# Firefighting robot vehicle

**Who and why**
- Industrial fire brigades at refineries, tank farms and tunnels need to put a large jet close to a fire where no crew may go.
- The product is a heat-resistant tracked robot vehicle with a water monitor, steered by radio from up to 500 m.
- About 30 a year. Premium product: coming back from the fire matters more than price.

**Jet**
- At least 70 L/s with 10 bar at the nozzle.
- Aim: 25 degrees to each side, from 10 degrees below level to 50 above.
- Full level jet on flat ground without tipping; a weaker jet is acceptable on slopes.
- The monitor must arrive at the fire undamaged.

**Driving**
- At least 1.2 m/s on the flat.
- Climbs 25 degree ramps and 150 mm steps.
- Pulls its two charged hoses, 4 kN in all, for short moves.
- Four hours of mixed duty on a charge, from the brigades' 48 V chargers.

**Environment**
- 30 minutes in surroundings at 1000 C, then drives out under its own power.
- Dust and water jets to IP65.
- Fuel gas may be present; the operator needs to know.

**Must fit**
- Two Storz 75 hose couplings (89 mm between the lugs, 65 mm waterway), fed at up to 16 bar.
- Trailer and doorways: at most 2.0 m long, 1.2 m wide and 1.4 m high when closed up for transport.
- At most 1000 kg.
- Hoisted by crane on a four-leg sling; the lifting points carry twice the vehicle's weight.

**Service**
- Fuses and electronics can be reached without a crane.
- A stop button at the tail makes every drive dead.

**Design reasoning**

**1. The jet sets the loads**

Water at 1.0 MPa leaves at √(2 × 10⁶ / 1000) = 44.7 m/s. A ring gap 5.6 mm wide at about 103 mm mean diameter has 1810 mm², so it passes 81 L/s before losses. It pushes back with 2 × 1.0 × 1810 = 3.6 kN. The design mass is 800 kg, or 7.85 kN.

**2. The monitor sits low, inside the body**

- On the roof, at 1.3 m, the jet's moment would be 3.6 × 1.3 = 4.7 kN m. Half the 1002 mm wheelbase gives a righting moment of only 7.85 × 0.501 = 3.9 kN m, so the robot would tip.
- With the pitch axis at 808 mm the moment is 2.9 kN m, or 74%, if the centre of mass lies over the middle of the wheelbase. Batteries and cold store therefore lie on the hull's floor.
- On slopes the controller throttles the main valve, using tilt, pitch and pressure: 2.4 kN on 10 degrees up, 1.4 kN on 20.

**3. A hatch that goes up and over**

A closed bay protects the monitor on the way in. A plain flap hinged at the brow and held level would reach 668 mm forward and stop the jet above 27 degrees. Two cranks and two long arms carry the hatch back over the roof instead. The main valve opens only below 55 degrees of pitch, because a steeper jet would meet the brow and the open hatch. One self-locking worm gear motor turns both cranks through a cross shaft and two chains. The hatch needs 108 N m at most, and 135 N m is available.

**4. A jet that doesn't turn its own joints**

- The pipe loops round so that the jet's line crosses both the slew and the pitch axis. The motors then fight only friction and the nozzle's weight, with 110 N m each.
- One swivel design serves both joints. Its worm has a lead angle of 4.8 degrees and holds without a brake.
- The slew swivel's upper bearing takes 3.6 × 311 / 52 = 22 kN sideways. Water at 16 bar on the 100 mm seal bore adds up to 7854 × 1.6 = 12.6 kN along the axis. In so slow a joint the sideways load governs, as 0.6 × 22 + 0.5 × 12.6 = 19.5 kN is less. A 6920 is rated at 41 kN.
- In DN80 pipe 80 L/s runs at 15 m/s. The bends behind the valve alone cost an estimated 0.25 MPa, so the couplings need 13 bar or more of the 16 they may get. Couplings, tee and main valve lose more; their share has to be worked out before release, and if 16 bar falls short, the pipe must be wider.

**5. A cool tub inside a hot frame**

- The welded frame of 30 mm square tube stays hot. Inside it come a 2 mm skin, 40 mm of microporous silica and a 1.5 mm tub.
- A 4 mm rim, welded to the frame, holds the tub only beside the drives, so the hot hull can grow away from there. At the stern the pipework still ties the two together, which a furnace test must cover. Two staggered rows of slots in the covers lengthen the heat's path inward.
- Motors at the sprockets would sit in the fire, so they go in the tub. Motor, brake and encoder are 250 mm long and a gearbox 115 mm; in line across the tub they exceed its 256 mm half-width. Right-angle gearboxes let the motors lie lengthwise.
- At rated load the drives give off 1.5 kW. Sprinkler water carries it away through a heat exchanger. Without a hose the cold store takes 1.5 MJ, about 17 minutes, and then the drives are eased.

**6. Track drive**

- A 9.5 N m motor and a 30:1 gearbox give about 270 N m rated at each sprocket, 600 N m peak.
- A 25 degree ramp asks 7850 × sin 25° × 0.146 / 2 = 242 N m before rolling losses.
- At peak the sprocket pulls the chain with 600 / 0.146 = 4.1 kN. The idler's springs keep up to 0.9 kN in each run, which makes 5.0 kN against 6.3 kN allowable.
- The short sprocket hub takes two keys. Each bears on 40 × 3 mm at 143 MPa; one alone would see 286 MPa, over the yield of 304.
- The gearbox hangs on its shaft. A torque arm with a rubber bush lets hot frame and cool tub move apart.

**7. Running gear that follows the ground**

- Each side has four wheels on trailing arms. The springs have about 70 N/mm. The last pair is wound longer against the jet, which closes it about 30 mm.
- At full bump a rear spring carries 76 × 70 = 5.3 kN, or 910 MPa corrected shear: 54% of the wire's 1670 MPa.
- Rising wheels slacken the track, so each idler slides 30 mm, pushed by two springs with 1840 N falling to 840 N.
- A rubber track would burn. I use roller chain with 47 cast steel shoes a side. Pivots and wheels run dry on graphite-plugged bronze.

**Making 30 a year**

- Stainless 304 for frame, hull, shell and most running gear.
- Panels, arms and plates: laser-cut, folded where needed. This needs no tooling and suits flat facets with straight bends.
- Frame and pipes: sawn and welded. Pins, hubs and swivels: turned. Neck bores and spigot faces are finished after welding, which would distort them.
- Track shoes: 94 × 30 = 2820 a year, enough for investment casting.
- Sprocket covers: spun. Worm wheels: hobbed bronze. Gear cases: milled aluminium.
- Bought: motors, gearboxes, valves, couplings, bearings, chains, batteries, sensors and lagging cut to size.

**Cables and hoses**

- Turret leads pass a split transit seal, with slack for slew and pitch. Outside the hull they run in fire sleeves.
- Coolant hoses are 8 × 12 mm, vent hoses 6 × 9 mm.

**Assembly**

1. Weld the frame; build skin, lagging and tub into it.
2. Fit pipework, gear motors and drive cartridges, then batteries, cold store and electronics.
3. Build the monitor; slide the two top covers in from the ends.
4. Hang arms, struts, wheels and idlers; close the tracks.
5. Lower the welded shell over the monitor and fasten its six studs.
6. Plug in the harness; fit service lid and rear box; hang the hatch.

For service, six screws free the rear box and 14 the lid over fuses, drivers and plugs. Batteries and track motors need the shell hoisted and a cover drawn off.

**Check against the brief**

- Flow: 81 L/s before losses; to be tested, with the spray line running too.
- Aim: met, with 30 degrees to each side and, with water on, from 15 below level to 55 above. At 25 degrees aside and 50 up the jet still clears the brow. At 30 aside and 55 up together it may touch it; to be tested.
- Level jet on the flat: 74% of the righting moment if the centre of mass lies mid-wheelbase; to be tested, with the grip, which must reach 3.6 / 7.85 = 0.46. Aimed 10 degrees down, the jet also lifts the front: (3.545 × 0.808 + 0.625 × 0.784) / 3.93 = 85%. On 10 and 20 degrees up, the throttled jet needs a grip of 0.49 and 0.55. These belong in the same test.
- Monitor protection: closed lagged bay; to be tested in heat.
- Speed: met, 24 × 38.1 mm × 100 rpm = 1.52 m/s.
- Ramp: with rolling losses about 275 N m a side, just over the rated 270 and well under the 600 peak, so met on torque for short climbs; grip to be tested. Step: to be tested.
- Hose pull: met on torque for short pulls; 292 N m a side, before rolling losses, exceeds the rated torque. Grip to be tested, and so is the stern's 2 mm sheet, which the couplings' pipes are welded into.
- Four hours: 5.76 kWh allows 1.44 kW on average; to be tested. 48 V: met by two 24 V batteries in series; whether the brigades' chargers suit LiFePO4 and the 30 A socket must be asked of them.
- 1000 C for 30 minutes: **missed by the running gear**. The strut springs lose load above about 250 C, and the drive housings' rubber seals and bearings also overheat. Frame and shell of stainless 304 keep little of their strength at 1000 C. Inside the hull I estimate a 22 K rise; a furnace test must show it. A spray line, branched off ahead of the main valve, must keep running gear, frame and shell wet. Its flow has to be worked out and proved in the furnace; it takes water from the jet and needs a charged hose.
- IP65: to be tested.
- Gas warning: pumped sensor for CO, CH4, H2S and H2; met for these, other fuel vapours to be tested. The robot could itself ignite such gas: vents and sensor have flame arresters, but drives and contactors aren't specified as explosion-protected. The buyer must name the zone, and the ignition hazards have to be assessed before release.
- Radio: rated 1000 m; to be tested on site.
- Couplings: met, Storz 75 at 16 bar.
- Size: met, about 1.77 × 1.08 × 1.27 m closed.
- Mass: met, 800 kg by design, which leaves 200 kg for the stronger lifting points and the spray line; to be weighed with both.
- Hoisting: **missed**; to be tested by a proof lift once strengthened. With 4 kN straight up on each eye, the beams behind the eyes reach about 180 MPa together with the ledge, which is close to yield. But so stiff a body can hang from two opposite eyes: 2 × 7.85 / 2 = 7.85 kN each, and 180 × 7.85 / 4 = 353 MPa, far over yield. The frame's brackets rely on the shell's panels to take the eyes' tipping moment. Beams, ledge and brackets must be made thicker, at the front downward, since the nose's sheet lies under 4 mm above the beams there, and worked out for that load at the sling's slant; this adds some mass. Thickness alone isn't enough: the tipping moment about the top rail, 7.85 × 0.168 = 1.3 kN m an eye, needs a path of its own through shell, brackets and frame tubes, as one 30 mm tube yields at about 0.6 kN m.
- Service access: met for fuses and servo drivers. The rearmost units' back plugs lie up to 36 mm behind the opening's edge; reach to be tested.
- Stop button: met; it drops both contactors, the brakes close and the main valve springs shut.
- Cost: not costed.

To the buyer: the model that follows has neither the stronger lifting points nor the spray line yet. Both hold up its release: until they are built and proved, the robot must not be hoisted or sent into a fire.

design.py (build123d, millimetres) builds the pieces and their assembly, and ends with product, the parts list, where each made piece names the folder of its shop programs. Its other words: bodies: what moves as one, the first standing still; joins: how the copies of a body hold; joints: a tree, each at 0 in the pose drawn; stops: copies that meet at the end of a range; loops: pins that close a linkage; couples: gears, screws, belts and cables; followers: pushed along until they touch; springs: their two ends; cables: drawn only; order: each copy with the way it comes from, and how far; show: about six seconds of the product at work; carries: the load of its use; yearly: how many are made in a year; spec: the ratings, loads, sizes and flows of such a product; drives: what moves each axis; tools: tool points with their payload. Part 1 of 7:

FILE: design.py
"""Heat-resistant tracked firefighting robot. x points to its left, y to the rear, z up; the hatch stands open."""
import functools
import math
from itertools import combinations

from build123d import *


SIDES = (1, -1)  # left, right
X, Y, Z = Vector(1, 0, 0), Vector(0, 1, 0), Vector(0, 0, 1)
LEAD_IN = 0.5  # chamfer on bores, spigots and shaft ends
SLIP = 0.2  # play of a spigot that is welded into its hole

# ---- Red shell. The sizes are those of the sheet's inner face; neighbours meet corner to corner and are welded in the groove.
SKIN, BEND_R = 2, 3
SHELL_INSIDE = (0, -200, 580)  # a point that every panel of the shell faces away from
SKIRT_X, CREASE_Z = 538, 614
SHOULDER_X, DECK_Z = 508, 686
SKIRT_HEM = [(-780, 420), (-669, 260), (-56, 314), (77, 426), (838, 556)]  # y, z
TAIL_Y, DECK_END_Y = 851, 826
SILL_Y, SILL_Z, NOSE_SLOPE = -700, 605, 0.2
NOSE_CORNER_Y, NOSE_TIP_Y = -768, -878
CHEEK_Y, CHEEK_Z, CHEEK_TIP_SHARE = -795, 544, 0.7  # the cheek's crease at the skirt; its depth at the tip against that
CHEEK_HEM = [(372, 396), (358, 374), (275, 364), (234, 462), (148, 458), (95, 510), (0, 510)]  # x, z
MARKER = [(345, 434), (377, 473), (490, 503), (483, 459)]  # x, z of the amber glass
MARKER_T = 3
FRONT_FOOT_Y, FRONT_LEAN = -698, 25.5
TURRET_X, TURRET_TOP_X, TURRET_KNEE_Z, ROOF_Z = 420, 405, 1046, 1216
ROOF_END_Y, TURRET_KNEE_Y, BACK_SLOPE, BACK_FOOT_Z = -127, 150, 0.4, 602
BAY_X, NOTCH_X, NOTCH_Y, BROW_Z = 356, 313, -372, 1163
LINING_T, LINING_KNEE, LINING_BEND_Y, SIDE_BOARD_T = 1.5, (108, 1008), -141, 47
POD_FOOT_Y, POD_RAKE, POD_X, POD_Z, POD_END_Y, POD_TOP_END_Y = -655, 0.635, 476, 861, 239, 175
POD_SEAT = 0.5  # a panel that starts in a hollow corner stands this far up from it
FLOOR_SLOPE, FLOOR_END_Y = 0.18, -415  # the nozzle clears it by 5 mm over the whole slew, fully lowered
FLOOR_RELIEF = [(10, -415), (70, -478), (220, -478), (265, -415)]  # x, y: room for the monitor's loop
FLOOR_SCREW_X, STRIP_S, STRIP_PITCH, STRIP_L, STRIP_T = 343, 152, 215, 260, 6  # s runs up the floor from the sill
BOX_X, BOX_Z, BOX_KNEE_Y, BOX_END_Y, BOX_END_Z = 338, 813, 470, 758, 773
LEDGE_X, LEDGE_Y, LEDGE_Z, LEDGE_T = 338, (-760, 836), 572, 4
LUG_T, LUG_LENGTH, LUG_X = 12, 56, 483
LUG_BEAM, LEDGE_FELT_Y, SILL_SEAL_Y = (50, 15), (-700, 750), -698  # a bar from each lug to its stud; felt and rope shut the bay off from the track wells
DRAIN, DRAIN_X, DRAIN_Y = (12, 1, 29), 348.5, (-640, 240)  # a tube in each corner of the bay lets its water out through the ledge
WALL_SEAL, WALL_SEAL_Y = (64, 8), 300  # width and thickness; it shuts the back wall's foot to the hull's cover
FRONT_LUG, REAR_LUG = (LUG_X, -727, 621, 20, 608), (LUG_X, 777, 697, 14, 690)  # x, y, z of the eye, its outer radius, and z of the shoulders

# ---- Service cap, stop button and antennas on the rear box
CAP_S, CAP_SIZE, CAP_SCREW_X, CAP_LIFT = 135, (470, 200, 30), 200, 40  # along the slope from its knee; inside sizes
CAP_SLEEVE = (10, 1.5, CAP_SIZE[2] + SKIN)  # diameter, wall, length; it takes the thumb screw's pull
SERVICE_OPENING, SERVICE_PANEL, SERVICE_PITCH = (300, 110), (440, 170, 6), 70
CAP_BOARD_T, CAP_POCKET, CAP_HANDLE, CAP_HANDLE_X = 29, (260, 50, 20), (8, 110, 28), 165  # the board and its pocket over the fittings; the handle's rod, span and height
BOX_LAGGING, BOX_FOOT, BOX_SCREW_Y = 30, (24, 3), (340, 535, 730)  # the lagged box comes off, and lays the hull's service lid open
BOX_GAP, BOX_SEAL = 4, (20, 5)  # to the turret's back wall; width and thickness of the seal that is squeezed there
ANTENNA_X, ANTENNA_Y, STOP_Z = 285, 400, 730

# ---- Hatch. s runs along its inner face from the bottom edge, n outward from that face.
HATCH_ORIGIN, HATCH_TILT, HATCH_T = (0, -481, 1314), -6, 1.5
HATCH_X, HATCH_END_X, HATCH_LENGTH = 418, 404, 668
HATCH_LIP, HATCH_CROWN, HATCH_KNEE_S, HATCH_END = (-41, 50), (5, 64), 475, (662, 52)  # s, n
ROPE_X, ROPE_W, ROPE_T, HEEL_ROPE_S, BROW_ROPE_S = 386, 28, 8, 17, 636  # the shut hatch squeezes the rope to about 5.4
ROPE_CHANNEL = (29, 4.5, 1)  # width, height and wall; the rope is wedged and cemented in it
HEEL_BULB, HEEL_BULB_AT = 11, (-15, -8)  # the heel's rope has a bulb, which lies on the bay's floor when the hatch is shut
NOTCH_TONGUE = 25  # two felt pads close each arm's notch, and their tongues are caught between roof and ceiling
ARM_PIVOT, ARM_EYE, CRANK_PIVOT, CRANK_EYE = (-335, 906), (90, -22), (-90, 1238), (696, -15.5)  # pivots y, z; eyes s, n
ARM_HEEL, ARM_ELBOW, ARM_W = (-420, 930), (-428, 1200), 24  # y, z
LUG_BASE, HATCH_STOP, HATCH_STOP_Z = (56, 90, 4), (16, 36, 10), 975  # the plate under each arm's lug; the block on each lining, which takes a blow on the shut hatch
LINK_X, LINK_T, LINK_GAP, HATCH_SWING = 325, 10, 2, 183.1
HATCH_CHAIN = dict(pitch=12.7, roller=8.51, inner=7.75, over=11.3, plate=1.55, high=11.8, pin=4.45)  # 08B-1
PINION_TEETH, PINION_W, HATCH_LINKS, POST_LEAN = 9, 7, 32, 35
POST_X, POST_T, POST_R, PINION_X = 286, 15, 27, 309
POST_BOSS = (36, 25)  # diameter and length; it holds the upper pinion's second bush
SQUARE, CROSS_TUBE, TORQUE_PLATE_X, TORQUE_PLATE_T = 14, (25, 2.5), 144, 6
SOCKET_L, HATCH_GEAR, HATCH_BARREL = 18, (88, 130, 90), (76, 175, 50)  # the gear case; its motor's diameter, length and drop

# ---- Frame: 30 x 30 x 3 stainless tube
TUBE, TUBE_WALL = 30, 3
FRAME_X, FRAME_FRONT_Y, FRAME_REAR_Y = 315, -755, 802  # middles of the tubes
BOTTOM_RAIL_Z, MID_RAIL_Z, RIM_Z = 185, 375, 555
BOW_Z, BOW_Y = 290, -650  # the ends of the 45 degree bow tube
DRIVE_POST_Y, IDLER_POST_Y, ROLLER_Y = (505, 685), (-560, -455), -23
BRACE_LEAN, BRACE_SPREAD, UPPER_BRACE_Y = 30, 35, 300
FLOOR_CROSS_Y = (-600, -100, 400, FRAME_REAR_Y)
COVER_SCREW_Y = [*range(FRAME_FRONT_Y, -300, 110), *range(-248, FRAME_REAR_Y + 1, 105)]
COVER_SCREW_X, COVER_SLOT = range(-210, 211, 105), (15, 6.6)  # across both ends; the slots let the hot frame grow under the covers
SENSOR_SCREW_Z = (340, 420, 500)
WELD_NUT_D, WELD_NUT_L = 12, 12  # M6 threads for the thin tubes
BRACKET, BRACKET_Y, BRACKET_SCREW_X = (60, 10, 80), (-727, 105, 777), 366  # leg, wall, length
SHELL_STUD, SHELL_HOLE, SHELL_WASHER = (12, 50), 18, (13, 35, 5)  # the holes leave the two weldments 3 mm each way

# ---- Running gear
TRACK_X, SHOE_W, SHOE_L, SHOE_T, SHOE_PLATE = 467, 130, 72, 20, 5
PAD_W, PAD_L, TONGUE_X, TONGUE_W, TONGUE_L = 108, 42, 50, 14, 10
TRACK_CHAIN = dict(pitch=38.1, roller=11.91, inner=12.7, over=19.2, plate=3.2, high=18, pin=5.94)  # C2060H
TRACK_LINKS, TRACK_EASE, TAB_W, TAB_L, SHOE_SEAT = 94, 16, 60, 42, 11.5  # wide K1 attachments; the shoe's face from the pitch line
TAB_HOLES, TAB_PLAY, SHOE_THREAD, SHOE_SCREW_HEAD = 42.9, 0.6, 12.5, (13.44, 3.72)  # two M6 screws to a shoe, sunk flush in the tabs
WHEEL_D, WHEEL_W, TYRE_W, TYRE_WALL, DISC_T = 170, 72, 19, 6, 6
WHEEL_Y1, WHEEL_PITCH, WHEEL_Z = -498, 334, SHOE_T + WHEEL_D / 2
WHEEL_Y = [WHEEL_Y1 + k * WHEEL_PITCH for k in range(4)]
WHEEL_HOLES, WHEEL_HOLE_R, WHEEL_HOLE = 8, 57, (32, 24)
HUB_D, HUB_SEAT, BUSH_D, BUSH_L, BUSH_FLANGE = 54, 48, 36, 25, 3
PIN_D, PIN_PLAY, END_PLAY, CAP_T, COLLAR_D = 30, 0.2, 0.3, 8, 42  # pressing a bush in takes up 0.08 of the play
IDLER_Y, IDLER_Z, IDLER_RIM_T = -755.1, 290, 10
ROLLER_D, ROLLER_Z = 90, 415.1
SPROCKET_Y, SPROCKET_Z, SPROCKET_TEETH, SPROCKET_T, TOOTH_H, SPROCKET_TURN = 595, 372, 24, 10, 9, -2
TOOTH_LEAD, TOOTH_LEAD_ANGLE = 3, 30  # the teeth taper on both sides, and so find a chain that runs 4 mm off line
COVER_R, COVER_FLANGE_R, COVER_DEPTH, COVER_SCREW_R = 112, 130, 52, 123
ARM_X, ARM_T, ARM_R, ARM_HUB_X = 414, 12, 30, 347
PIVOT_D, PIVOT_COLLAR_D, PIVOT_BUSH_D, ARM_HUB_D, ARM_HUB_SEAT = 40, 52, 48, 62, 56
PIVOT_PLATE = (100, 70, 10)  # holds a pivot pin by its collar and spreads its moment along the rail
ARM_AXLE, ARM_TAIL = (125, -80), (200, -40)  # y, z from the pivot
STRUT_X, STRUT_RISE, STRUT_RUN, STRUT_TRAVEL = 372, 230, 110, 60
STRUT_LEAN = (1, 1, 1, -1)  # the last strut leans forward
EYE_D, EYE_W, EYE_PIN, EYE_BORE, EYE_FLAT, EYE_NECK, SEAT_T = 40, 28, 20, 25, 16, 36, 6
EYE_COLLAR_D, CLIP_GROOVE = 30, (19, 1.3)  # DIN 471, 20
SEAT_Z, SEAT_GROOVE = 22, (37.5, 1.85)  # DIN 471, 40; spring and seats go on over an eye once the strut is pinned
GUIDE_D, ROD_D, ROD_TIP, GUIDE_BUSH = 34, 20, 174, (28, 40)  # the bush's outside and length
REBOUND_PIN, REBOUND_Z, ROD_SLOT_W = (8, 32), 157, 8.4  # a pin through the sleeve runs in a slot of the rod
SPRING_D, SPRING_WIRE, SPRING_COILS = 62, 10, 10.4
SPRING_GRADE = "EN 10270-2 VDSiCr, 1670 MPa"  # oil-tempered wire
SPRING_FREE, REAR_SPRING_FREE = 204, 215  # the last pair is wound longer, to stand against the jet
BUFFER, BUFFER_GIVE = (19.5, 40, 22), 8  # bore, outside and length: a cushion of pressed wire on each rod takes the end of the stroke, and damps it
FORK_PLAY, IDLER_NECK_D = 0.5, 24  # beside each bush; the axle's end, which is clamped in the outer leg alone
FORK_T, FORK_BACK, FORK_REACH = 10, (116, 100, 12), 98  # the back's width, height and thickness
# The fork slides on two rods, and their springs take up the slack that rising wheels give
TAKE_UP, SLIDE_RODS, SLIDE_ROD_L = 30, [(-31, -10), (31, -10)], 245  # the rods' x, z from the idler's middle
TAKE_UP_D, TAKE_UP_WIRE, TAKE_UP_COILS, TAKE_UP_FREE = 50, 6, 8, 133
STUD_AT, STUD, STUD_NUT = (0, 30), (16, 170), (16, 24, 14.8)  # locked nuts on the stud end the slide: one pair is set to the chain's length, and takes its pull in reverse
OUTRIGGER, OUTRIGGER_RISE, STAY_T, STAY_REACH = (196, 90, 15), 7, 6, 85  # two plates and two stays make a box on each side

# ---- Insulated hull and its two top covers
HULL_T, HULL_BOARD, TUB_T = 2, 40, 1.5
GLACIS = 110  # run and rise of the hull's sloping bow
GASKET_W, GASKET_T, GASKET_GAP, GASKET_INSET = 12, 8.5, 6, 5  # the covers seat on the top rails; squeezing the hollow seal by 30% takes 2 N/mm, or 200 N a screw
SEAM, SEAM_T = 4.4, 6  # each cover stops this short of the seam's middle and of the slew swivel; the sponge strip on its edge
# The tub floats in its lagging. The rim holds it only beside the drives, so the hot hull grows away from there; two keepers lie loose over its bow.
RIM_W, RIM_T, RIM_ANCHOR, RIM_KEEPER, RIM_KEEPER_X = 20, 4, 150, (60, 15), 200  # the keeper's width, and how far it reaches past the tub's wall
BREAK_ROWS, BREAK_PITCH, BREAK_WEB, BREAK_W = (19, 31), 110, 10, 4  # two staggered rows of slots keep the heat from running inward through the covers
COLLAR_PIPE, LIP_T, LIP_GRIP = (101.6, 4), 3, 1  # the tube that seals the hull to a drive plate; the two sheets that seal round the sensors
VENT_TUBE, VENT_STUB, VENT_ROOM = (6, 1, 60), 10, 6  # diameter, wall and length; how far it stands into the tub for its hose; the room round it there
VENT_COLLAR = (26, 2)  # carries the thin tube on the outer skin
SIDE_VENT, STERN_VENTS = (-420, 455), [(55, 482), (-55, 482)]  # y, z: the cold store's relief and the swivel's weep; x, z: the gas sensor's inlet and outlet
BREATHERS = [(130, 490), (-130, 490)]  # x, z in the stern: the hull's breather, and the vent for cell gas
HOSE_BORE, HOSE_D, VENT_HOSE_D = 8, 12, 9  # coolant and sprinkler hoses; the thin ones, which go on the vent tubes
DECK_PLATE_T, DECK_BOARD, PAN_T, PAN_Y = 3, 38.5, 1.5, (-700, 790)
DUCTS, DUCT_D, DUCT_WALL, TRANSIT_D, TRANSIT_T = [(-190, -110), (0, 610)], 60, 2, 59.5, 20  # turret cables, service cables
DUCT_LEADS = [  # x, y and diameter of each lead in its duct
    {"pitch motor": (-18, 6, 8), "pitch switch": (-10, 20, 4), "nozzle": (-4, -14, 16), "imager": (15, -4, 14), "hatch motor": (1, 21, 7), "sprinkler": (14, 13, HOSE_D)},
    {"charging": (-14, -10, 9), "switch in": (-2, -20, 6), "switch out": (-20, 4, 6), "stop": (0, 21, 5), "left antenna": (12, 17, 5), "right antenna": (-12, 17, 5), "coolant in": (-2, 2, HOSE_D), "coolant out": (15, -6, HOSE_D)},
]
LID, LID_Y, LID_T, LID_FRAME, LID_SCREW_COUNT = (530, 386), 529, 3, (25, 8), (5, 4)  # over the fuses, drivers and plugs; its frame's width and thickness
LID_GASKET_T, LID_SQUEEZE, PAN_CORNER_GAP = 3, 0.5, 0.3
SENSOR_PLATE_T, CHIN_Z, CHIN_TIP_Z = 5, 295, 250
RADAR, RADAR_Z, CAMERA_D, CAMERA_Z, LAMP_D, LAMP_X, LAMP_Z = (120, 76), 480, 60, 380, 44, 190, 400
SENSOR_DEPTH, SENSOR_FLANGE = 110, 5

# ---- Track drive. z runs outward from the drive plate's face.
DRIVE_PLATE, DRIVE_PLATE_T, HOUSING_D, HOUSING_Z = (210, 190), 10, 92, (-84, 80)
FLANGE_D, FLANGE_T, FLANGE_SCREW_R, GLAND_SCREW_R, GLAND_T, GLAND_THREAD = 150, 12, 61, 40, 8, 12
DRIVE_BEARING, DRIVE_BEARING_Z = (40, 68, 15), (-74, 55)  # 6008
SHAFT_END_D, SHAFT_WAIST_D, SHAFT_Z, HUB_Z, KEY_Z, REDUCER_GROOVE = 35, 47, (-241, 156), 96, 126, (33, 1.6)  # DIN 471, 35
DRIVE_KEY, REDUCER_KEY, MOTOR_KEY = (10, 8, 50, 5), (10, 8, 100, 5), (6, 6, 25, 3.5)  # DIN 6885: width, height, length, depth in the shaft
REDUCER_X, REDUCER, REDUCER_SCREW_R, REDUCER_THREAD, REDUCER_NECK, DRIVE_RATIO = 162, (115, 110), 44, 18, 90, 30
MOTOR_FRAME, MOTOR_L, MOTOR_BRAKE, MOTOR_ENCODER, MOTOR_SCREW_R = 130, 150, (110, 55), (80, 45), 72.5
JACKET_TAILS, TAIL_L = [(25, -74), (-25, -74)], 20  # the hose tails of a motor's water jacket, on its outer side; the length of every hose tail
# A gearbox hangs on its shaft. Its arm keeps it from turning, and the bush in the arm's eye lets the hot frame grow against the cool tub.
TORQUE_EYE, TORQUE_ARM_T, TORQUE_BUSH, TORQUE_PAD = (-29, -96), 12, (25, 45, 40), (160, 70, 8)  # the eye's y, z from the shaft
HOUSING_ROOM = 5  # round the bearing housing, in the lagging and the tub

# ---- Fire water: DN80 pipe and short-radius butt-weld fittings
PIPE_D, PIPE_WALL, ELBOW_R, TEE_REACH = 88.9, 3.2, 76.2, 86
PIPE_Z, HEADER_Y, PORT_END_Y, BRANCH_Y, GAUGE_Y = 306, 696, 826, 540, 280  # the sprinkler branches off ahead of the main valve; the pressure is read behind it
VALVE_Y, VALVE_L, VALVE_DRIVE, VALVE_DRIVE_Z, VALVE_TURN = 400, 110, (88, 130, 62), 70, 90
VALVE_BODY, VALVE_FLANGE_T, VALVE_SCREW_PITCH = (110, 50), 15, 90  # the body's width and length; with its four screws out, it lifts from between the flanges
FLAP_SEAT, FLAP_Z, FLAP_T, FLAP_HINGE_X, FLAP_TURN = 72, 6, 3, 4, 85  # two half-moon flaps in each port shut it when its hose is dead
STORZ_LUGS, STORZ_BORE = 89, 65  # Storz 75 (size B): between the lugs, and the waterway
BLEED_D, BLEED_AT, CAP_VENT_AT = 3, (6, 32), (0, 30)  # holes in flaps and cap relieve and drain the shut-in water; one flap's lies low, its twin's high
BRIDGE_W, BRIDGE_H, BRIDGE_T, WEEP_HOSE, GROMMET_D = 210, 90, 4, (-215, 455), 14  # x, z of the hose's hole in its front flange

# ---- Housing round the two hose ports
PORT_HOUSING_X, PORT_HOUSING_LINE = 250, [(0, 425), (34, 391), (34, 232), (0, 206)]  # depth from the stern, z

# ---- Monitor. It stands so near the middle that the jet clears both pillars over the whole slew.
SLEW_X, SLEW_Y, PITCH_Z = -ELBOW_R, -280, 808
SLEW_POSE, PITCH_POSE, SLEW_RANGE, PITCH_RANGE = -6, 18, (-30, 30), (-15, 75)
# One swivel, used twice; z runs from the neck's flange toward the turning spigot
SWIVEL_D, SWIVEL_FLANGE, CASE_H, CASE_BORE, CASE_L, CASE_BACK = 186, 16, 56, 150, 150, 115
NECK_END, NECK_D, SPIGOT_END, SPIGOT_TIP, SEAL_LAND = -52, 140, 84, -36, 99.5  # the jet pushes the spigot's tip 0.17 aside
DOG_R, DOG_T, TIE_HEAD, TIE_SEAL = 90, 8, 13, (8.7, 13, 1)  # a dog on each spigot ends the travel on the heads of two tie screws
BEVEL_REACH, SPINDLE_TOP = 75, 29  # from the gear case to the slew handwheel's spindle; the spindle's end above its boss
SWIVEL_BEARING, SWIVEL_BEARING_Z, TIE_R, TIE_ANGLES = (100, 140, 20), (-8, 44), 84, (30, 150, 210, 330)  # 6920; the jet loads the upper one with 22 kN
WORM_MODULE, WHEEL_TEETH, WORM_PITCH_D, WORM_L, WHEEL_FACE, BACKLASH = 2.5, 56, 30, 50, 22, 0.2
WORM_BEARING, SWIVEL_KEY, GEAR_MOTOR_HOLES, WORM_ROOM, CASE_THREAD = (20, 42, 12), (8, 7, 25, 4), 47, 38, 10  # 6004
# Nozzle; z runs along the jet from the pitch axis
NOZZLE_SEAT, NOZZLE_LIP, NOZZLE_FACE, SLEEVE_Z, SLEEVE_STROKE = 96, 280, 300, 215, 25
SLEEVE_D, BAND_D, BAND_Z, BARREL_D, NOZZLE_D = 168, 171, (227, 255), 120, 112
SPIDER_Z, SPIDER_T, BAFFLE_Z, FOG_TEETH = 120, 20, 268, 30
SLEEVE_TAIL, GUIDE_RING, GUIDE_RING_Z = 40, (10, 1.5), (207, 271)  # the sleeve rides on two PTFE tapes, so far apart that its actuator can't cock it
HEAD_D, SLIDE_PLAY, LIP_D, FAN_ANGLE, ORIFICE = 132, 0.6, 106.5, 52, 5.6
SADDLE_T, SADDLE_WALL, ACTUATOR_R, IMAGER_R, IMAGER = 8, 14, 73, 122, (96, 60, 90)

# ---- Battery, cold store and electronics
BATTERY, BATTERY_X, BATTERY_Y = (190, 350, 232), 153, 45
RAIL, RAIL_HOLES = (190, 30, 10), 140
TANK, TANK_Y, TANK_T, TANK_FOOT, TANK_PORTS = (376, 200, 150), -500, 2, 34, [(100, -50), (-130, 0), (130, 70), (168, 70), (160, -70)]  # pump, return, the two service hoses, relief valve
TRAY, TRAY_Y, TRAY_Z, TRAY_BRACKET, TRAY_BRACKET_Y = (504, 410, 6), 535, 452, (30, 6, 40), (350, 720)
COIL_D, COIL_WALL, COIL_X, COIL_Y, COIL_R = 12, 2, 85, (305, 640), 36
EXCHANGER, EXCHANGER_X, EXCHANGER_PORTS, EXCHANGER_FEET, EXCHANGER_TAIL_Z = (72, 190, 30), 110, (40, 154), (88, 3), 38  # on the bridge; the pitch of its ports; its feet's pitch and thickness
UNIT_FOOT, SOCKET_ROW = (12, 4), (8, 2, 18)  # a screw foot's length and thickness; how far the sockets stand out and up, and their height
UNITS = {  # size between the feet, depth and height; then x, y of each copy on the tray
    "Servo driver": ((130, 160, 55), [(165, 445), (-165, 445)]),
    "Contactor": ((56, 56, 62), [(28, 380)]),
    "Main fuse": ((48, 56, 35), [(-50, 380)]),
    "Converter": ((140, 70, 40), [(-150, 600)]),
    "Controller": ((140, 70, 40), [(150, 600)]),
    "Axis contactor": ((44, 44, 40), [(0, 605)]),
    "Axis driver": ((120, 60, 36), [(-140, 695)]),
    "Radio": ((120, 60, 36), [(140, 695)]),
    "Gas sensor": ((50, 50, 36), [(0, 700)]),
    "Tilt sensor": ((30, 24, 22), [(48, 651)]),
}
BOARD, BOARD_AT, BOARD_HOLES, STANDOFF_H = (120, 80, 1.6), (0, 515), (112, 72), 8
TERMINALS = {name: (16 * (k - 2.5), -32) for k, name in enumerate(("right brake", "pump", "contactor", "valve", "lamps", "left brake"))} | {"supply": (-38, 32), "stop": (-18, 32), "controller": (22, 32)}


# ================================================================ ways to place and to shape

def at(point, z=Z, x=None):
    return Plane(origin=Vector(point), x_dir=x, z_dir=z).location


def outward(side, x, y, z, way=1):
    """A round piece whose z runs away from the robot's middle (way = -1: toward it)."""
    return at((side * x, y, z), X * side * way, Y)


def upright(side, x, thick, y=0, z=0):
    """A plate drawn in side view, between x and x + thick on that side."""
    return at((x if side > 0 else -x - thick, y, z), X, Y)


def member(side, y, z, rise):
    """A frame tube that starts at y, z in a side frame and rises at that angle from +y."""
    return at((side * FRAME_X, y, z), X, Y.rotate(Axis.X, rise))


def ring(points):
    return list(zip(points, points[1:] + points[:1]))


def both_sides(half):
    """An outline that is symmetric in x, from its left half."""
    return half + [(-p[0], *p[1:]) for p in reversed(half) if p[0]]


def flat(points):
    """A face on the sketch plane through the given corners."""
    area = sum(a[0] * b[1] - a[1] * b[0] for a, b in ring(list(points)))
    return Face(Wire.make_polygon(points if area > 0 else points[::-1]))


def contour(rows):
    """Radius and z of each corner of a turned piece, from rows of diameter, z and a chamfer if there is one."""
    corners, points = [Vector(row[0] / 2, row[1]) for row in rows], []
    for k, (row, corner) in enumerate(zip(rows, corners)):
        if len(row) > 2:
            points += [corner + (corners[n % len(rows)] - corner).normalized() * row[2] for n in (k - 1, k + 1)]
        else:
            points.append(corner)
    return [(p.X, p.Y) for p in points]


def groove_rows(land, floor, z, width):
    return [(land, z - width / 2), (floor, z - width / 2), (floor, z + width / 2), (land, z + width / 2)]


def half_section(rows):
    return Plane.XZ * flat(contour(rows))


def turned(rows):
    with BuildPart() as piece:
        revolve(half_section(rows), Axis.Z)
    return piece.part


def bent_section(line, thick, radius=BEND_R):
    """The end view of a bent sheet, from the corners of its middle line."""
    line = [Vector(p) for p in line]
    lefts = [Z.cross((b - a).normalized()) for a, b in zip(line, line[1:])]
    mitres = [(a + b) / (1 + a.dot(b)) * thick / 2 for a, b in zip(lefts[:1] + lefts, lefts + lefts[-1:])]
    face = flat([tuple(p + m) for p, m in zip(line, mitres)] + [tuple(p - m) for p, m in zip(line, mitres)][::-1])
    for corner, mitre, a, b in zip(line[1:], mitres[1:], lefts, lefts[1:]):
        inward = mitre * math.copysign(1, a.cross(b).Z)
        for point, r in ((corner + inward, radius), (corner - inward, radius + thick)):
            face = face.fillet_2d(r, [face.vertices().sort_by_distance(point)[0]])
    return face


def facet_plane(corners, inside=None):
    """The plane of a facet; its z looks away from the point inside."""
    corners = [Vector(p) for p in corners]
    normal = sum((a.cross(b) for a, b in ring(corners)), Vector())
    away = inside is None or normal.dot(corners[0] - Vector(inside)) > 0
    return Plane(corners[0], corners[1] - corners[0], normal if away else -normal)


def laid_flat(corners, inside=SHELL_INSIDE):
    plane = facet_plane(corners, inside)
    return flat([tuple(plane.to_local_coords(Vector(p)))[:2] for p in corners])


def facet_places(corners, thick=SKIN, inside=SHELL_INSIDE):
    """Where a flat panel lies on the left, and where it lies, turned over, on the right."""
    plane, flip = facet_plane(corners, inside), lambda v: Vector(-v.X, v.Y, v.Z)
    return [plane.location, at(flip(plane.origin + plane.z_dir * thick), -flip(plane.z_dir), flip(plane.x_dir))]


def folded(facets, inside=SHELL_INSIDE, thick=SKIN, radius=BEND_R):
    """One sheet whose inner face follows the facets, with a round bend wherever two of them share an edge."""
    normals = [facet_plane(f, inside).z_dir for f in facets]
    facets = [[Vector(p) for p in (f if facet_plane(f).z_dir.dot(n) > 0 else f[::-1])] for f, n in zip(facets, normals)]
    whole = [Face(Wire.make_polygon(f)) for f in facets]
    faces, bends = list(whole), []
    for i, j in combinations(range(len(facets)), 2):
        for (a, b), (c, d) in ((e, f) for e in ring(facets[i]) for f in ring(facets[j])):
            along = (b - a).normalized()
            start, end = max(0, (d - a).dot(along)), min((b - a).length, (c - a).dot(along))
            if max((p - a).cross(along).length for p in (c, d)) > 0.01 or end - start < 1:
                continue
            angle, into = normals[i].get_angle(normals[j]), {i: normals[i].cross(along), j: along.cross(normals[j])}
            centre = -radius if into[j].dot(normals[i]) < 0 else radius + thick
            setback = abs(centre) * math.tan(math.radians(angle / 2))
            p, q, spans = a + along * (start - 3 * setback), a + along * (end + 3 * setback), []
            for k in (i, j):
                back = into[k] * setback
                faces[k] = (faces[k] - Face(Wire.make_polygon([p - back, q - back, q + back, p + back]))).face()
                spans.append(sorted((Vector(v) - a).dot(along) for v in (Edge.make_line(p + back, q + back) & whole[k]).vertices()))
            p, q = (a + into[i] * setback + along * s for s in (max(s[0] for s in spans), min(s[-1] for s in spans)))
            edge = Face(Wire.make_polygon([p, q, q + normals[i] * thick, p + normals[i] * thick]))
            bends.append(Solid.revolve(edge, angle, Axis(p + normals[i] * centre, normals[i].cross(normals[j]))))
    first, *rest = [Solid.extrude(f, n * thick) for f, n in zip(faces, normals)] + bends
    return first.fuse(*rest, tol=1e-4)


def panel(outline, thick):
    with BuildPart() as piece:
        extrude(outline, thick)
    return piece.part


def box_tube(length, start=0, end=0, size=TUBE, wall=TUBE_WALL):
    """Square tube along x; a mitre moves the cut by its tangent times y."""
    with BuildPart() as tube:
        with BuildSketch(Plane.YZ.offset(-size)):
            RectangleRounded(size, size, wall + 1)
            RectangleRounded(size - 2 * wall, size - 2 * wall, 1, mode=Mode.SUBTRACT)
        extrude(amount=length + 2 * size)
        split(bisect_by=Plane((0, 0, 0), z_dir=X.rotate(Axis.Z, -start)), keep=Keep.TOP)
        split(bisect_by=Plane((length, 0, 0), z_dir=X.rotate(Axis.Z, -end)), keep=Keep.BOTTOM)
    return tube.part


def round_tube(d, wall, length):
    with BuildPart() as tube:
        with BuildSketch():
            Circle(d / 2)
            Circle(d / 2 - wall, mode=Mode.SUBTRACT)
        extrude(amount=length)
    return tube.part


def angle_bar(leg, wall, length):
    with BuildPart() as bar:
        extrude(flat([(0, 0), (leg, 0), (leg, wall), (wall, wall), (wall, leg), (0, leg)]), length)
    return bar.part


def drilled(places, d, depth):
    """Holes that go down the z of each place."""
    return [place * Solid.make_cylinder(d / 2, depth, Plane((0, 0, 0), z_dir=-Z)) for place in places]


def on_circle(radius, angles):
    return [(radius * math.cos(math.radians(a)), radius * math.sin(math.radians(a))) for a in angles]


def thread(d, pitch, start, end, male=False):
    return {"male": male, "d": d, "pitch": pitch, "from": list(start), "to": list(end)}


# ================================================================ the shell

def nose_z(y):
    return SILL_Z + NOSE_SLOPE * (y - SILL_Y)


def front_y(z):
    return FRONT_FOOT_Y + (z - SILL_Z) * math.tan(math.radians(FRONT_LEAN))


def back_y(z):
    return TURRET_KNEE_Y + BACK_SLOPE * (TURRET_KNEE_Z - z)


def pod_y(z):
    return POD_FOOT_Y + POD_RAKE * (z - CREASE_Z)


def with_x(x, points):
    return [(x, *p) for p in points]


def band(x, a, b):
    """A facet from -x to x between two points of the side view."""
    return [(x, *a), (x, *b), (-x, *b), (-x, *a)]


TURRET_FACE_X, LEDGE_TOP, DECK_TOP = TURRET_X + SKIN, LEDGE_Z + LEDGE_T, DECK_Z + SKIN
NOSE_CORNER = Vector(SKIRT_X, NOSE_CORNER_Y, nose_z(NOSE_CORNER_Y))
NOSE_TIP = Vector(0, NOSE_TIP_Y, nose_z(NOSE_TIP_Y))
CHEEK_CORNER = Vector(SKIRT_X, CHEEK_Y, CHEEK_Z)
CHEEK_TIP = NOSE_TIP + (CHEEK_CORNER - NOSE_CORNER) * CHEEK_TIP_SHARE
CHEEK = facet_plane([CHEEK_CORNER, CHEEK_TIP, (SKIRT_X, *SKIRT_HEM[0])], SHELL_INSIDE)
POST_WAY = Z.rotate(Axis.X, -POST_LEAN)
CHAIN_CENTRES = (HATCH_LINKS - PINION_TEETH) * HATCH_CHAIN["pitch"] / 2
CROSS_SHAFT = tuple(Vector(0, *CRANK_PIVOT) - POST_WAY * CHAIN_CENTRES)[1:]
HOOD_W = LINK_X - POST_X - 2 * HATCH_T
POST_SLOT_X = (POST_X - 0.2, POST_X + HOOD_W)
FLOOR = Plane((0, SILL_Y, SILL_Z), X, (0, -FLOOR_SLOPE, 1))
SERVICE = Plane((0, BOX_KNEE_Y, BOX_Z), X, (0, BOX_Z - BOX_END_Z, BOX_END_Y - BOX_KNEE_Y)).offset(SKIN).location * Pos(0, CAP_S)


def on_cheek(points, lift=0):
    n, origin = CHEEK.z_dir, CHEEK.origin + CHEEK.z_dir * lift
    return [(x, origin.Y - (n.X * (x - origin.X) + n.Z * (z - origin.Z)) / n.Y, z) for x, z in points]


def post_crossing(a, b, offset):
    """Where the side-view line from a to b crosses the line that runs beside the hatch post's middle."""
    a, b, across = Vector(0, *a), Vector(0, *b), POST_WAY.cross(-X)
    share = (offset - (a - Vector(0, *CRANK_PIVOT)).dot(across)) / (b - a).dot(across)
    return tuple(a + (b - a) * share)[1:]


def slotted_edge(x, edge, back):
    """Half of a facet's edge, from x to the middle, with the hatch post's slot reaching to the point back."""
    return [(x, *edge), (POST_SLOT_X[1], *edge), (POST_SLOT_X[1], *back), (POST_SLOT_X[0], *back), (POST_SLOT_X[0], *edge)]


def make_skirt(side):
    crease = [(SKIRT_X, TAIL_Y, CREASE_Z), (SKIRT_X, POD_FOOT_Y, CREASE_Z)]
    skirt = [NOSE_CORNER, CHEEK_CORNER, *with_x(SKIRT_X, SKIRT_HEM), *crease]
    shoulder = [*crease, (SHOULDER_X, pod_y(DECK_Z), DECK_Z), (SHOULDER_X, DECK_END_Y, DECK_Z)]
    with BuildPart() as piece:
        add(folded([skirt, shoulder]))
        if side < 0:
            mirror(about=Plane.YZ, mode=Mode.REPLACE)
    return piece.part


def make_cheek(side):
    lower = [CHEEK_CORNER, (SKIRT_X, *SKIRT_HEM[0]), *on_cheek(CHEEK_HEM), CHEEK_TIP]
    with BuildPart() as piece:
        add(folded([[NOSE_CORNER, CHEEK_CORNER, CHEEK_TIP, NOSE_TIP], lower]))
        if side < 0:
            mirror(about=Plane.YZ, mode=Mode.REPLACE)
    return piece.part


def make_marker():
    return panel(laid_flat(on_cheek(MARKER, SKIN)), MARKER_T)


NOSE_TOP = Plane((0, SILL_Y, SILL_Z), X, (0, -NOSE_SLOPE, 1))


def make_nose_top():
    stretch, tuck = math.hypot(1, NOSE_SLOPE), 5  # the wings run on under the pods' fronts
    half = [(0, NOSE_TIP_Y), (SKIRT_X, NOSE_CORNER_Y), (SKIRT_X, POD_FOOT_Y), (SKIRT_X - tuck, POD_FOOT_Y + tuck), (TURRET_FACE_X, POD_FOOT_Y + tuck), (TURRET_FACE_X, SILL_Y)]
    with BuildPart() as piece:
        with BuildSketch():
            add(flat(both_sides([(x, (y - SILL_Y) * stretch) for x, y in half])))
            with Locations([(side * FRONT_LUG[0], (FRONT_LUG[1] - SILL_Y) * stretch) for side in SIDES]):
                Rectangle(LUG_T + SLIP, LUG_LENGTH * stretch + 1, mode=Mode.SUBTRACT)
        extrude(amount=SKIN)
    return piece.part


def lug_plate(lug):
    """Lifting lug: it stands on the ledge and passes through the skin."""
    eye, radius, skin_z = lug[2] - LEDGE_TOP, *lug[3:]
    with BuildPart() as piece:
        with BuildSketch():
            add(flat(both_sides([(LUG_LENGTH / 2, 0), (LUG_LENGTH / 2, skin_z - LEDGE_TOP), (radius * 0.8, eye + radius * 0.6)])))
            with Locations((0, eye)):
                Circle(radius)
                Circle(radius / 2, mode=Mode.SUBTRACT)
        extrude(amount=LUG_T)
    return piece.part


def make_front_lug():
    return lug_plate(FRONT_LUG)


def make_rear_lug():
    return lug_plate(REAR_LUG)


def make_turret_side(side):
    knee = [(TURRET_X, TURRET_KNEE_Y, TURRET_KNEE_Z), (TURRET_X, front_y(TURRET_KNEE_Z), TURRET_KNEE_Z)]
    lower = [*knee, *with_x(TURRET_X, [(FRONT_FOOT_Y, SILL_Z), (FRONT_FOOT_Y, LEDGE_TOP), (back_y(LEDGE_TOP), LEDGE_TOP)])]
    upper = [*knee, *with_x(TURRET_TOP_X, [(front_y(ROOF_Z), ROOF_Z), (ROOF_END_Y, ROOF_Z)])]
    with BuildPart() as piece:
        add(folded([lower, upper], (0, -200, 900)))
        if side < 0:
            mirror(about=Plane.YZ, mode=Mode.REPLACE)
    return piece.part


PILLAR = [(x, front_y(z), z) for x, z in ((BAY_X, SILL_Z), (TURRET_X, SILL_Z), (TURRET_X, TURRET_KNEE_Z), (TURRET_TOP_X, ROOF_Z), (BAY_X, ROOF_Z))]


def make_pillar():
    return panel(laid_flat(PILLAR), SKIN)


def make_roof():
    """Brow, roof, back slope and back wall in one sheet; the hatch arms pass through the two notches."""
    front, end, knee, foot = (front_y(ROOF_Z), ROOF_Z), (ROOF_END_Y, ROOF_Z), (TURRET_KNEE_Y, TURRET_KNEE_Z), (back_y(BACK_FOOT_Z), BACK_FOOT_Z)
    notch = [(NOTCH_X, *front), (NOTCH_X, NOTCH_Y, ROOF_Z), (BAY_X, NOTCH_Y, ROOF_Z), (BAY_X, *front), (TURRET_TOP_X, *front)]
    roof = both_sides(notch + slotted_edge(TURRET_TOP_X, end, post_crossing(front, end, POST_R + 0.1)))
    slope = both_sides([(TURRET_X, *knee)] + slotted_edge(TURRET_TOP_X, end, post_crossing(end, knee, -POST_R - 0.3)))
    with BuildPart() as piece:
        add(folded([band(NOTCH_X, (front_y(BROW_Z), BROW_Z), front), roof, slope, band(TURRET_X, knee, foot)]))
    return piece.part


LINING_FOOT = (LINING_KNEE[0] + BACK_SLOPE * (LINING_KNEE[1] - BACK_FOOT_Z), BACK_FOOT_Z)
CEILING_LINE = [(front_y(BROW_Z + LINING_T), BROW_Z), (LINING_BEND_Y, BROW_Z), LINING_KNEE, LINING_FOOT]
TURRET_LINE = [(front_y(ROOF_Z), ROOF_Z), (ROOF_END_Y, ROOF_Z), (TURRET_KNEE_Y, TURRET_KNEE_Z), (back_y(LEDGE_TOP), LEDGE_TOP), (FRONT_FOOT_Y, LEDGE_TOP), (FRONT_FOOT_Y, SILL_Z)]


def make_ceiling():
    front, bend, knee, foot = CEILING_LINE
    notch = [(NOTCH_X, *front), (NOTCH_X, NOTCH_Y, BROW_Z), (BAY_X, NOTCH_Y, BROW_Z)]
    top = both_sides(notch + slotted_edge(BAY_X, bend, post_crossing(front, bend, POST_R + 0.1)))
    slope = both_sides([(BAY_X, *knee)] + slotted_edge(BAY_X, bend, post_crossing(bend, knee, -POST_R - 0.3)))
    with BuildPart() as piece:
        add(folded([top, slope, band(BAY_X, knee, foot)], thick=LINING_T))
    return piece.part


def make_lining():
    return panel(flat(TURRET_LINE), LINING_T)


def make_side_board():
    with BuildPart() as piece:
        with BuildSketch():
            add(flat(TURRET_LINE))
            offset(amount=-2, kind=Kind.INTERSECTION)
        extrude(amount=SIDE_BOARD_T)
    return piece.part


def make_roof_blanket():
    inner = [(y + 2, z + LINING_T) for y, z in CEILING_LINE[:1]] + [(y + 0.5, z + LINING_T) for y, z in CEILING_LINE[1:2]] + [(y + 2, z + 1.5) for y, z in CEILING_LINE[2:]]
    outer = [(back_y(BACK_FOOT_Z) - 2, BACK_FOOT_Z + 1.5), (TURRET_KNEE_Y - 1, TURRET_KNEE_Z - 1), (ROOF_END_Y, ROOF_Z - 1), (front_y(ROOF_Z) + 2, ROOF_Z - 1)]
    with BuildPart() as piece:
        extrude(Plane.YZ * flat(inner + outer), BAY_X - 0.5, both=True)
        with Locations([(side * BAY_X, NOTCH_Y + NOTCH_TONGUE, ROOF_Z) for side in SIDES]):
            Box(2 * (BAY_X - NOTCH_X), 100, 200, align=(Align.CENTER, Align.MAX, Align.CENTER), mode=Mode.SUBTRACT)
        with Locations([at((side * sum(POST_SLOT_X) / 2, *CRANK_PIVOT), POST_WAY, X) for side in SIDES]):
            Box(POST_SLOT_X[1] - POST_SLOT_X[0] + 2, 2 * POST_R + 4, 2 * CHAIN_CENTRES, mode=Mode.SUBTRACT)
    return piece.part


NOTCH_PART_X = LINK_X + LINK_T / 2  # the two pads meet here, and the arm parts them


def make_notch_seal(width):
    face = lambda z: (front_y(z) - SKIN / math.cos(math.radians(FRONT_LEAN)), z)
    tongue = [(NOTCH_Y, BROW_Z + LINING_T), (NOTCH_Y + NOTCH_TONGUE, BROW_Z + LINING_T), (NOTCH_Y + NOTCH_TONGUE, ROOF_Z), (NOTCH_Y, ROOF_Z)]
    return panel(flat([face(BROW_Z), (NOTCH_Y, BROW_Z), *tongue, (NOTCH_Y, ROOF_Z + SKIN), face(ROOF_Z + SKIN)]), width)


def make_wall_seal():
    return panel(Rectangle(2 * BAY_X, WALL_SEAL[0]), WALL_SEAL[1])


def make_bay_floor():
    stretch = math.hypot(1, FLOOR_SLOPE)
    outline = [(-BAY_X + 0.5, SILL_Y + 0.3), (-BAY_X + 0.5, FLOOR_END_Y), *FLOOR_RELIEF, (BAY_X - 0.5, FLOOR_END_Y), (BAY_X - 0.5, SILL_Y + 0.3)]
    with BuildPart() as piece:
        with BuildSketch():
            add(flat([(x, (y - SILL_Y) * stretch) for x, y in outline]))
            with Locations((0, STRIP_S)), GridLocations(2 * FLOOR_SCREW_X, STRIP_PITCH, 2, 2):
                Circle(3.3, mode=Mode.SUBTRACT)
        extrude(amount=SKIN)
    return piece.part


def make_sill_seal():
    """The rope as the bay's floor has pressed it onto the hull's cover"""
    ends = (SILL_SEAL_Y, SILL_SEAL_Y + ROPE_W)
    section = [(y, PAN_TOP) for y in ends] + [(y, SILL_Z + FLOOR_SLOPE * (y - SILL_Y) + SKIN / 2) for y in ends[::-1]]
    with BuildPart() as piece:
        extrude(Plane.YZ * flat(section), 2 * FLOOR_SCREW_X - BAY_X - 1, both=True)
    return piece.part


def make_floor_strip():
    with BuildPart() as piece:
        with BuildSketch():
            Rectangle(2 * (BAY_X - FLOOR_SCREW_X), STRIP_L)
            with GridLocations(0, STRIP_PITCH, 1, 2):
                Circle(3, mode=Mode.SUBTRACT)
        extrude(amount=STRIP_T)
    return piece.part


POD_FOOT_Z = CREASE_Z + SKIN * math.hypot(1, NOSE_SLOPE) / (1 - NOSE_SLOPE * POD_RAKE)  # where the pod's front meets the nose's top face
POD_FRONT = [(x, pod_y(z), z) for x, z in ((TURRET_FACE_X, POD_FOOT_Z), (SKIRT_X - 1, POD_FOOT_Z), (SHOULDER_X, DECK_Z), (POD_X, POD_Z), (TURRET_FACE_X, POD_Z))]
POD_BACK = [(x, POD_END_Y + (POD_TOP_END_Y - POD_END_Y) * (z - DECK_Z) / (POD_Z - DECK_Z), z) for x, z in ((TURRET_FACE_X, DECK_TOP), (SHOULDER_X - 0.4, DECK_TOP), (POD_X, POD_Z), (TURRET_FACE_X, POD_Z))]


def make_pod(side):
    top = [Vector(POD_X, POD_TOP_END_Y, POD_Z), Vector(POD_X, pod_y(POD_Z), POD_Z)]
    foot = [Vector(SHOULDER_X, pod_y(DECK_Z), DECK_Z), Vector(SHOULDER_X, POD_END_Y, DECK_Z)]
    foot = [p + (q - p) * POD_SEAT / (POD_Z - DECK_Z) for p, q in zip(foot, top[::-1])]
    with BuildPart() as piece:
        add(folded([top + foot, top + [(TURRET_FACE_X, p.Y, POD_Z) for p in top[::-1]]], (0, -200, 700)))
        if side < 0:
            mirror(about=Plane.YZ, mode=Mode.REPLACE)
    return piece.part

def make_pod_front():
    return panel(laid_flat(POD_FRONT), SKIN)


def make_pod_back():
    return panel(laid_flat(POD_BACK), SKIN)


BACK_FACE = SKIN * math.hypot(1, BACK_SLOPE)  # from the back wall's inner face to its outer, along y

BOX_SCREW_X = BOX_X + SKIN + BOX_FOOT[0] / 2
BOX_SCREWS = [(side * BOX_SCREW_X, y) for side in SIDES for y in BOX_SCREW_Y]


def make_deck():
    wall = back_y(DECK_Z) + BACK_FACE
    half = [(SHOULDER_X, DECK_END_Y), (SHOULDER_X, POD_END_Y + 0.5), (SHOULDER_X - 1, POD_END_Y - 3), (TURRET_FACE_X, POD_END_Y - 3), (TURRET_FACE_X, wall), (BOX_X, wall), (BOX_X, BOX_END_Y)]
    with BuildPart() as piece:
        with BuildSketch():
            add(flat(both_sides(half)))
            with Locations([(side * REAR_LUG[0], REAR_LUG[1]) for side in SIDES]):
                Rectangle(LUG_T + SLIP, LUG_LENGTH + SLIP, mode=Mode.SUBTRACT)
            with Locations(BOX_SCREWS):
                Circle((WELD_NUT_D + SLIP) / 2, mode=Mode.SUBTRACT)
        extrude(amount=SKIN)
    return piece.part


def make_tail():
    crease = [(side * SKIRT_X, TAIL_Y, CREASE_Z) for side in SIDES]
    with BuildPart() as piece:
        add(folded([crease + [(-side * SHOULDER_X, DECK_END_Y, DECK_Z) for side in SIDES], band(SKIRT_X, (TAIL_Y, CREASE_Z), SKIRT_HEM[-1])]))
    return piece.part


BOX_LINE = [(back_y(BOX_Z) + BACK_FACE + BOX_GAP, BOX_Z), (BOX_KNEE_Y, BOX_Z), (BOX_END_Y, BOX_END_Z), (BOX_END_Y, DECK_TOP)]
STOP_PLACE = at((0, BOX_END_Y + SKIN, STOP_Z), Y, X)
ANTENNA_PLACES = [Pos(side * ANTENNA_X, ANTENNA_Y, BOX_Z + SKIN) for side in SIDES]


def make_box_top():
    with BuildPart() as piece:
        add(folded([band(BOX_X, a, b) for a, b in zip(BOX_LINE, BOX_LINE[1:])]))
        with BuildSketch(SERVICE):
            RectangleRounded(*SERVICE_OPENING, 10)
        extrude(amount=-SKIN, mode=Mode.SUBTRACT)
        add(drilled([SERVICE * Pos(side * CAP_SCREW_X, 0) for side in SIDES], 12, SKIN), mode=Mode.SUBTRACT)
        add(drilled([STOP_PLACE], 22.3, SKIN) + drilled(ANTENNA_PLACES, 16.3, SKIN), mode=Mode.SUBTRACT)
    return piece.part


BOX_SEAL_PLACE = at((0, back_y(BOX_Z + SKIN) + BACK_FACE, BOX_Z + SKIN), (0, 1, BACK_SLOPE), X)  # y runs down the back wall


def make_box_seal():
    wide, high = 2 * (BOX_X + SKIN), (BOX_Z - DECK_Z) * math.hypot(1, BACK_SLOPE)
    with BuildPart() as piece:
        with BuildSketch():
            Rectangle(wide, high, align=(Align.CENTER, Align.MIN))
            with Locations((0, BOX_SEAL[0])):
                Rectangle(wide - 2 * BOX_SEAL[0], high, align=(Align.CENTER, Align.MIN), mode=Mode.SUBTRACT)
        extrude(amount=BOX_SEAL[1])
    return piece.part


def make_box_side():
    return panel(flat(BOX_LINE + [(back_y(DECK_TOP) + BACK_FACE + BOX_GAP, DECK_TOP)]), SKIN)


def make_box_foot():
    with BuildPart() as piece:
        with BuildSketch():
            Rectangle(BOX_FOOT[0], BOX_SCREW_Y[2] - BOX_SCREW_Y[0] + BOX_FOOT[0])
            with Locations([(0, y - BOX_SCREW_Y[1]) for y in BOX_SCREW_Y]):
                Circle(3.5, mode=Mode.SUBTRACT)
        extrude(amount=BOX_FOOT[1])
    return piece.part


def box_lagging_line(depth):
    """The box's side view at that depth under its skin; the lagging reaches down to the hull's cover."""
    sag, top = depth * math.tan(math.atan2(BOX_Z - BOX_END_Z, BOX_END_Y - BOX_KNEE_Y) / 2), BOX_Z - depth
    end = (BOX_END_Y - depth, top - (BOX_Z - BOX_END_Z) * (BOX_END_Y - depth - BOX_KNEE_Y + sag) / (BOX_END_Y - BOX_KNEE_Y))
    return [(back_y(top) + BACK_FACE + BOX_GAP, top), (BOX_KNEE_Y - sag, top), end, (end[0], PAN_TOP + 1)]


def make_box_board():
    return panel(flat(box_lagging_line(1.5) + [(back_y(PAN_TOP + 1) + BACK_FACE + BOX_GAP, PAN_TOP + 1)]), BOX_LAGGING)


def make_box_blanket():
    with BuildPart() as piece:
        extrude(Plane.YZ * flat(box_lagging_line(1.5) + box_lagging_line(BOX_LAGGING + 1.5)[::-1]), BOX_X - BOX_LAGGING, both=True)
        with Locations(SERVICE):
            Box(SERVICE_PANEL[0] + 6, SERVICE_PANEL[1] + 6, 2 * (SKIN + SERVICE_PANEL[2] + 4), mode=Mode.SUBTRACT)
            Box(SERVICE_OPENING[0], 60, 4 * BOX_LAGGING, mode=Mode.SUBTRACT)
        add(drilled([STOP_PLACE], 44, 2 * BOX_LAGGING) + drilled(ANTENNA_PLACES, 34, 2 * BOX_LAGGING), mode=Mode.SUBTRACT)
    return piece.part


def make_ledge():  # closes the shell over the track and carries it
    with BuildPart() as piece:
        with BuildSketch():
            add(flat([(x, y) for x, y in ((LEDGE_X, LEDGE_Y[0]), (SKIRT_X, LEDGE_Y[0]), (SKIRT_X, LEDGE_Y[1]), (LEDGE_X, LEDGE_Y[1]))]))
            with Locations([(BRACKET_SCREW_X, y) for y in BRACKET_Y]):
                Circle((SHELL_STUD[0] + SLIP) / 2, mode=Mode.SUBTRACT)
            with Locations([(DRAIN_X, y) for y in DRAIN_Y]):
                Circle((DRAIN[0] + SLIP) / 2, mode=Mode.SUBTRACT)
        extrude(amount=LEDGE_T)
    return piece.part


def make_drain_tube():
    return round_tube(*DRAIN)


def make_lug_beam():  # its origin is on the stud
    with BuildPart() as piece:
        with BuildSketch():
            add(flat([(x - BRACKET_SCREW_X, side * LUG_BEAM[0] / 2) for x, side in ((LEDGE_X + 4, 1), (LEDGE_X + 4, -1), (LUG_X - LUG_T / 2, -1), (LUG_X - LUG_T / 2, 1))]))
            Circle(SHELL_STUD[0] / 2, mode=Mode.SUBTRACT)
        extrude(amount=LUG_BEAM[1])
    return piece.part


def make_ledge_felt():
    with BuildPart() as piece:
        with BuildSketch():
            add(flat([(HULL_X + PAN_T, LEDGE_FELT_Y[0]), (BAY_X, LEDGE_FELT_Y[0]), (BAY_X, LEDGE_FELT_Y[1]), (HULL_X + PAN_T, LEDGE_FELT_Y[1])]))
            with Locations([(BAY_X, y) for y in DRAIN_Y]):
                SlotCenterToCenter(2 * (BAY_X - DRAIN_X), DRAIN[0], mode=Mode.SUBTRACT)
        extrude(amount=PAN_TOP - LEDGE_TOP)
    return piece.part


SERVICE_PORTS = [((k - 1.5) * SERVICE_PITCH, 0) for k in range(4)]  # charging socket, main switch, coolant in and out


def make_service_panel():
    with BuildPart() as piece:
        with BuildSketch():
            RectangleRounded(*SERVICE_PANEL[:2], 8)
            with Locations(SERVICE_PORTS):
                Circle(10, mode=Mode.SUBTRACT)
            with Locations([(side * CAP_SCREW_X, 0) for side in SIDES]):
                Circle(3, mode=Mode.SUBTRACT)
        extrude(amount=SERVICE_PANEL[2])
    return piece.part


def make_service_cap():
    (x, y, high), gap = (CAP_SIZE[0] / 2, CAP_SIZE[1] / 2, CAP_SIZE[2]), BEND_R + 0.5
    sides = [[(s * x, y - gap, high), (s * x, gap - y, high), (s * x, gap - y, 0), (s * x, y - gap, 0)] for s in SIDES]
    ends = [band(x - gap, (s * y, high), (s * y, 0)) for s in SIDES]
    with BuildPart() as piece:
        add(folded([band(x, (-y, high), (y, high)), *sides, *ends], (0, 0, high / 2)))
        add(drilled([Pos(side * CAP_SCREW_X, 0, high + SKIN) for side in SIDES], 6.6, SKIN), mode=Mode.SUBTRACT)
    return piece.part


def make_cap_board():
    with BuildPart() as piece:
        Box(CAP_SIZE[0] - 2 * BEND_R, CAP_SIZE[1] - 2 * BEND_R, CAP_BOARD_T, align=(Align.CENTER, Align.CENTER, Align.MAX))
        add(drilled([Pos(side * CAP_SCREW_X, 0) for side in SIDES], CAP_SLEEVE[0] + 8, CAP_BOARD_T), mode=Mode.SUBTRACT)
        with Locations((0, 0, -CAP_BOARD_T)):
            Box(*CAP_POCKET, align=(Align.CENTER, Align.CENTER, Align.MIN), mode=Mode.SUBTRACT)
    return piece.part


def make_cap_handle():
    d, span, high = CAP_HANDLE
    with BuildPart() as piece:
        with BuildLine() as way:
            FilletPolyline([(0, -span / 2, 0), (0, -span / 2, high), (0, span / 2, high), (0, span / 2, 0)], radius=1.5 * d)
        with BuildSketch(Pos(0, -span / 2)):
            Circle(d / 2)
        sweep(path=way.line)
    return piece.part


def make_cap_sleeve():
    return round_tube(*CAP_SLEEVE)


# ================================================================ the hatch

HATCH = Pos(HATCH_ORIGIN) * Rot(HATCH_TILT, 0, 0)
HATCH_INSIDE = (0, HATCH_LENGTH / 2, HATCH_CROWN[1] / 2)
HATCH_KNEE = (HATCH_KNEE_S, HATCH_CROWN[1])
ARM_TIP, CRANK_TIP = (tuple((HATCH * Pos(0, *eye)).position)[1:] for eye in (ARM_EYE, CRANK_EYE))
HATCH_LUG_X = LINK_X - LINK_T - LINK_GAP


def hatch_x(s):
    return HATCH_X + (HATCH_END_X - HATCH_X) * max(s - HATCH_KNEE_S, 0) / (HATCH_LENGTH - HATCH_KNEE_S)


def hatch_facet(*line):
    return both_sides([(hatch_x(s), s, n) for s, n in line])


def make_hatch_skin():
    line = [HATCH_LIP, HATCH_CROWN, HATCH_KNEE, HATCH_END, (HATCH_LENGTH, HATCH_T)]
    with BuildPart() as piece:
        add(folded([hatch_facet(a, b) for a, b in zip(line, line[1:])], HATCH_INSIDE, HATCH_T))
    return piece.part


def make_hatch_liner():
    heel = (0, HATCH_T)
    with BuildPart() as piece:
        add(folded([hatch_facet(HATCH_LIP, heel), hatch_facet(heel, (HATCH_KNEE_S, HATCH_T), (HATCH_LENGTH, HATCH_T))], HATCH_INSIDE, HATCH_T))
    return piece.part


def make_hatch_cheek(side):
    knee = [(HATCH_KNEE_S, HATCH_T), HATCH_KNEE]
    facets = [knee + [HATCH_CROWN, HATCH_LIP, (0, HATCH_T)], knee + [HATCH_END, (HATCH_LENGTH, HATCH_T)]]
    with BuildPart() as piece:
        add(folded([[(hatch_x(s), s, n) for s, n in f] for f in facets], HATCH_INSIDE, HATCH_T))
        if side < 0:
            mirror(about=Plane.YZ, mode=Mode.REPLACE)
    return piece.part


def make_hatch_board():
    line = [(2, HATCH_T), (HATCH_LIP[0] + 3, HATCH_LIP[1] - 0.5), (HATCH_CROWN[0], HATCH_CROWN[1] - 1), (HATCH_KNEE_S, HATCH_CROWN[1] - 1), (HATCH_END[0] - 1, HATCH_END[1] - 1), (HATCH_LENGTH - 1, HATCH_T)]
    with BuildPart() as piece:
        extrude(Plane.YZ * flat(line), HATCH_END_X - 1, both=True)
    return piece.part


SIDE_ROPE_L, CROSS_ROPE_L = HATCH_LENGTH - 5, 2 * ROPE_X - ROPE_W
ROPES = [HATCH * Pos(side * ROPE_X, 0) for side in SIDES] + [HATCH * Pos(CROSS_ROPE_L / 2, s) * Rot(0, 0, 90) for s in (BROW_ROPE_S, HEEL_ROPE_S)]  # sides, brow, heel


def make_rope_channel(length):
    """It hangs under z = 0 and runs along y. Its ends stop short of the lips of the channels that it meets."""
    wide, high, wall = ROPE_CHANNEL
    half = (wide - wall) / 2
    with BuildPart() as piece:
        extrude(Plane.XZ.offset(-wall) * bent_section([(-half, -high), (-half, -wall / 2), (half, -wall / 2), (half, -high)], wall, wall), length - 2 * wall, dir=Y)
    return piece.part
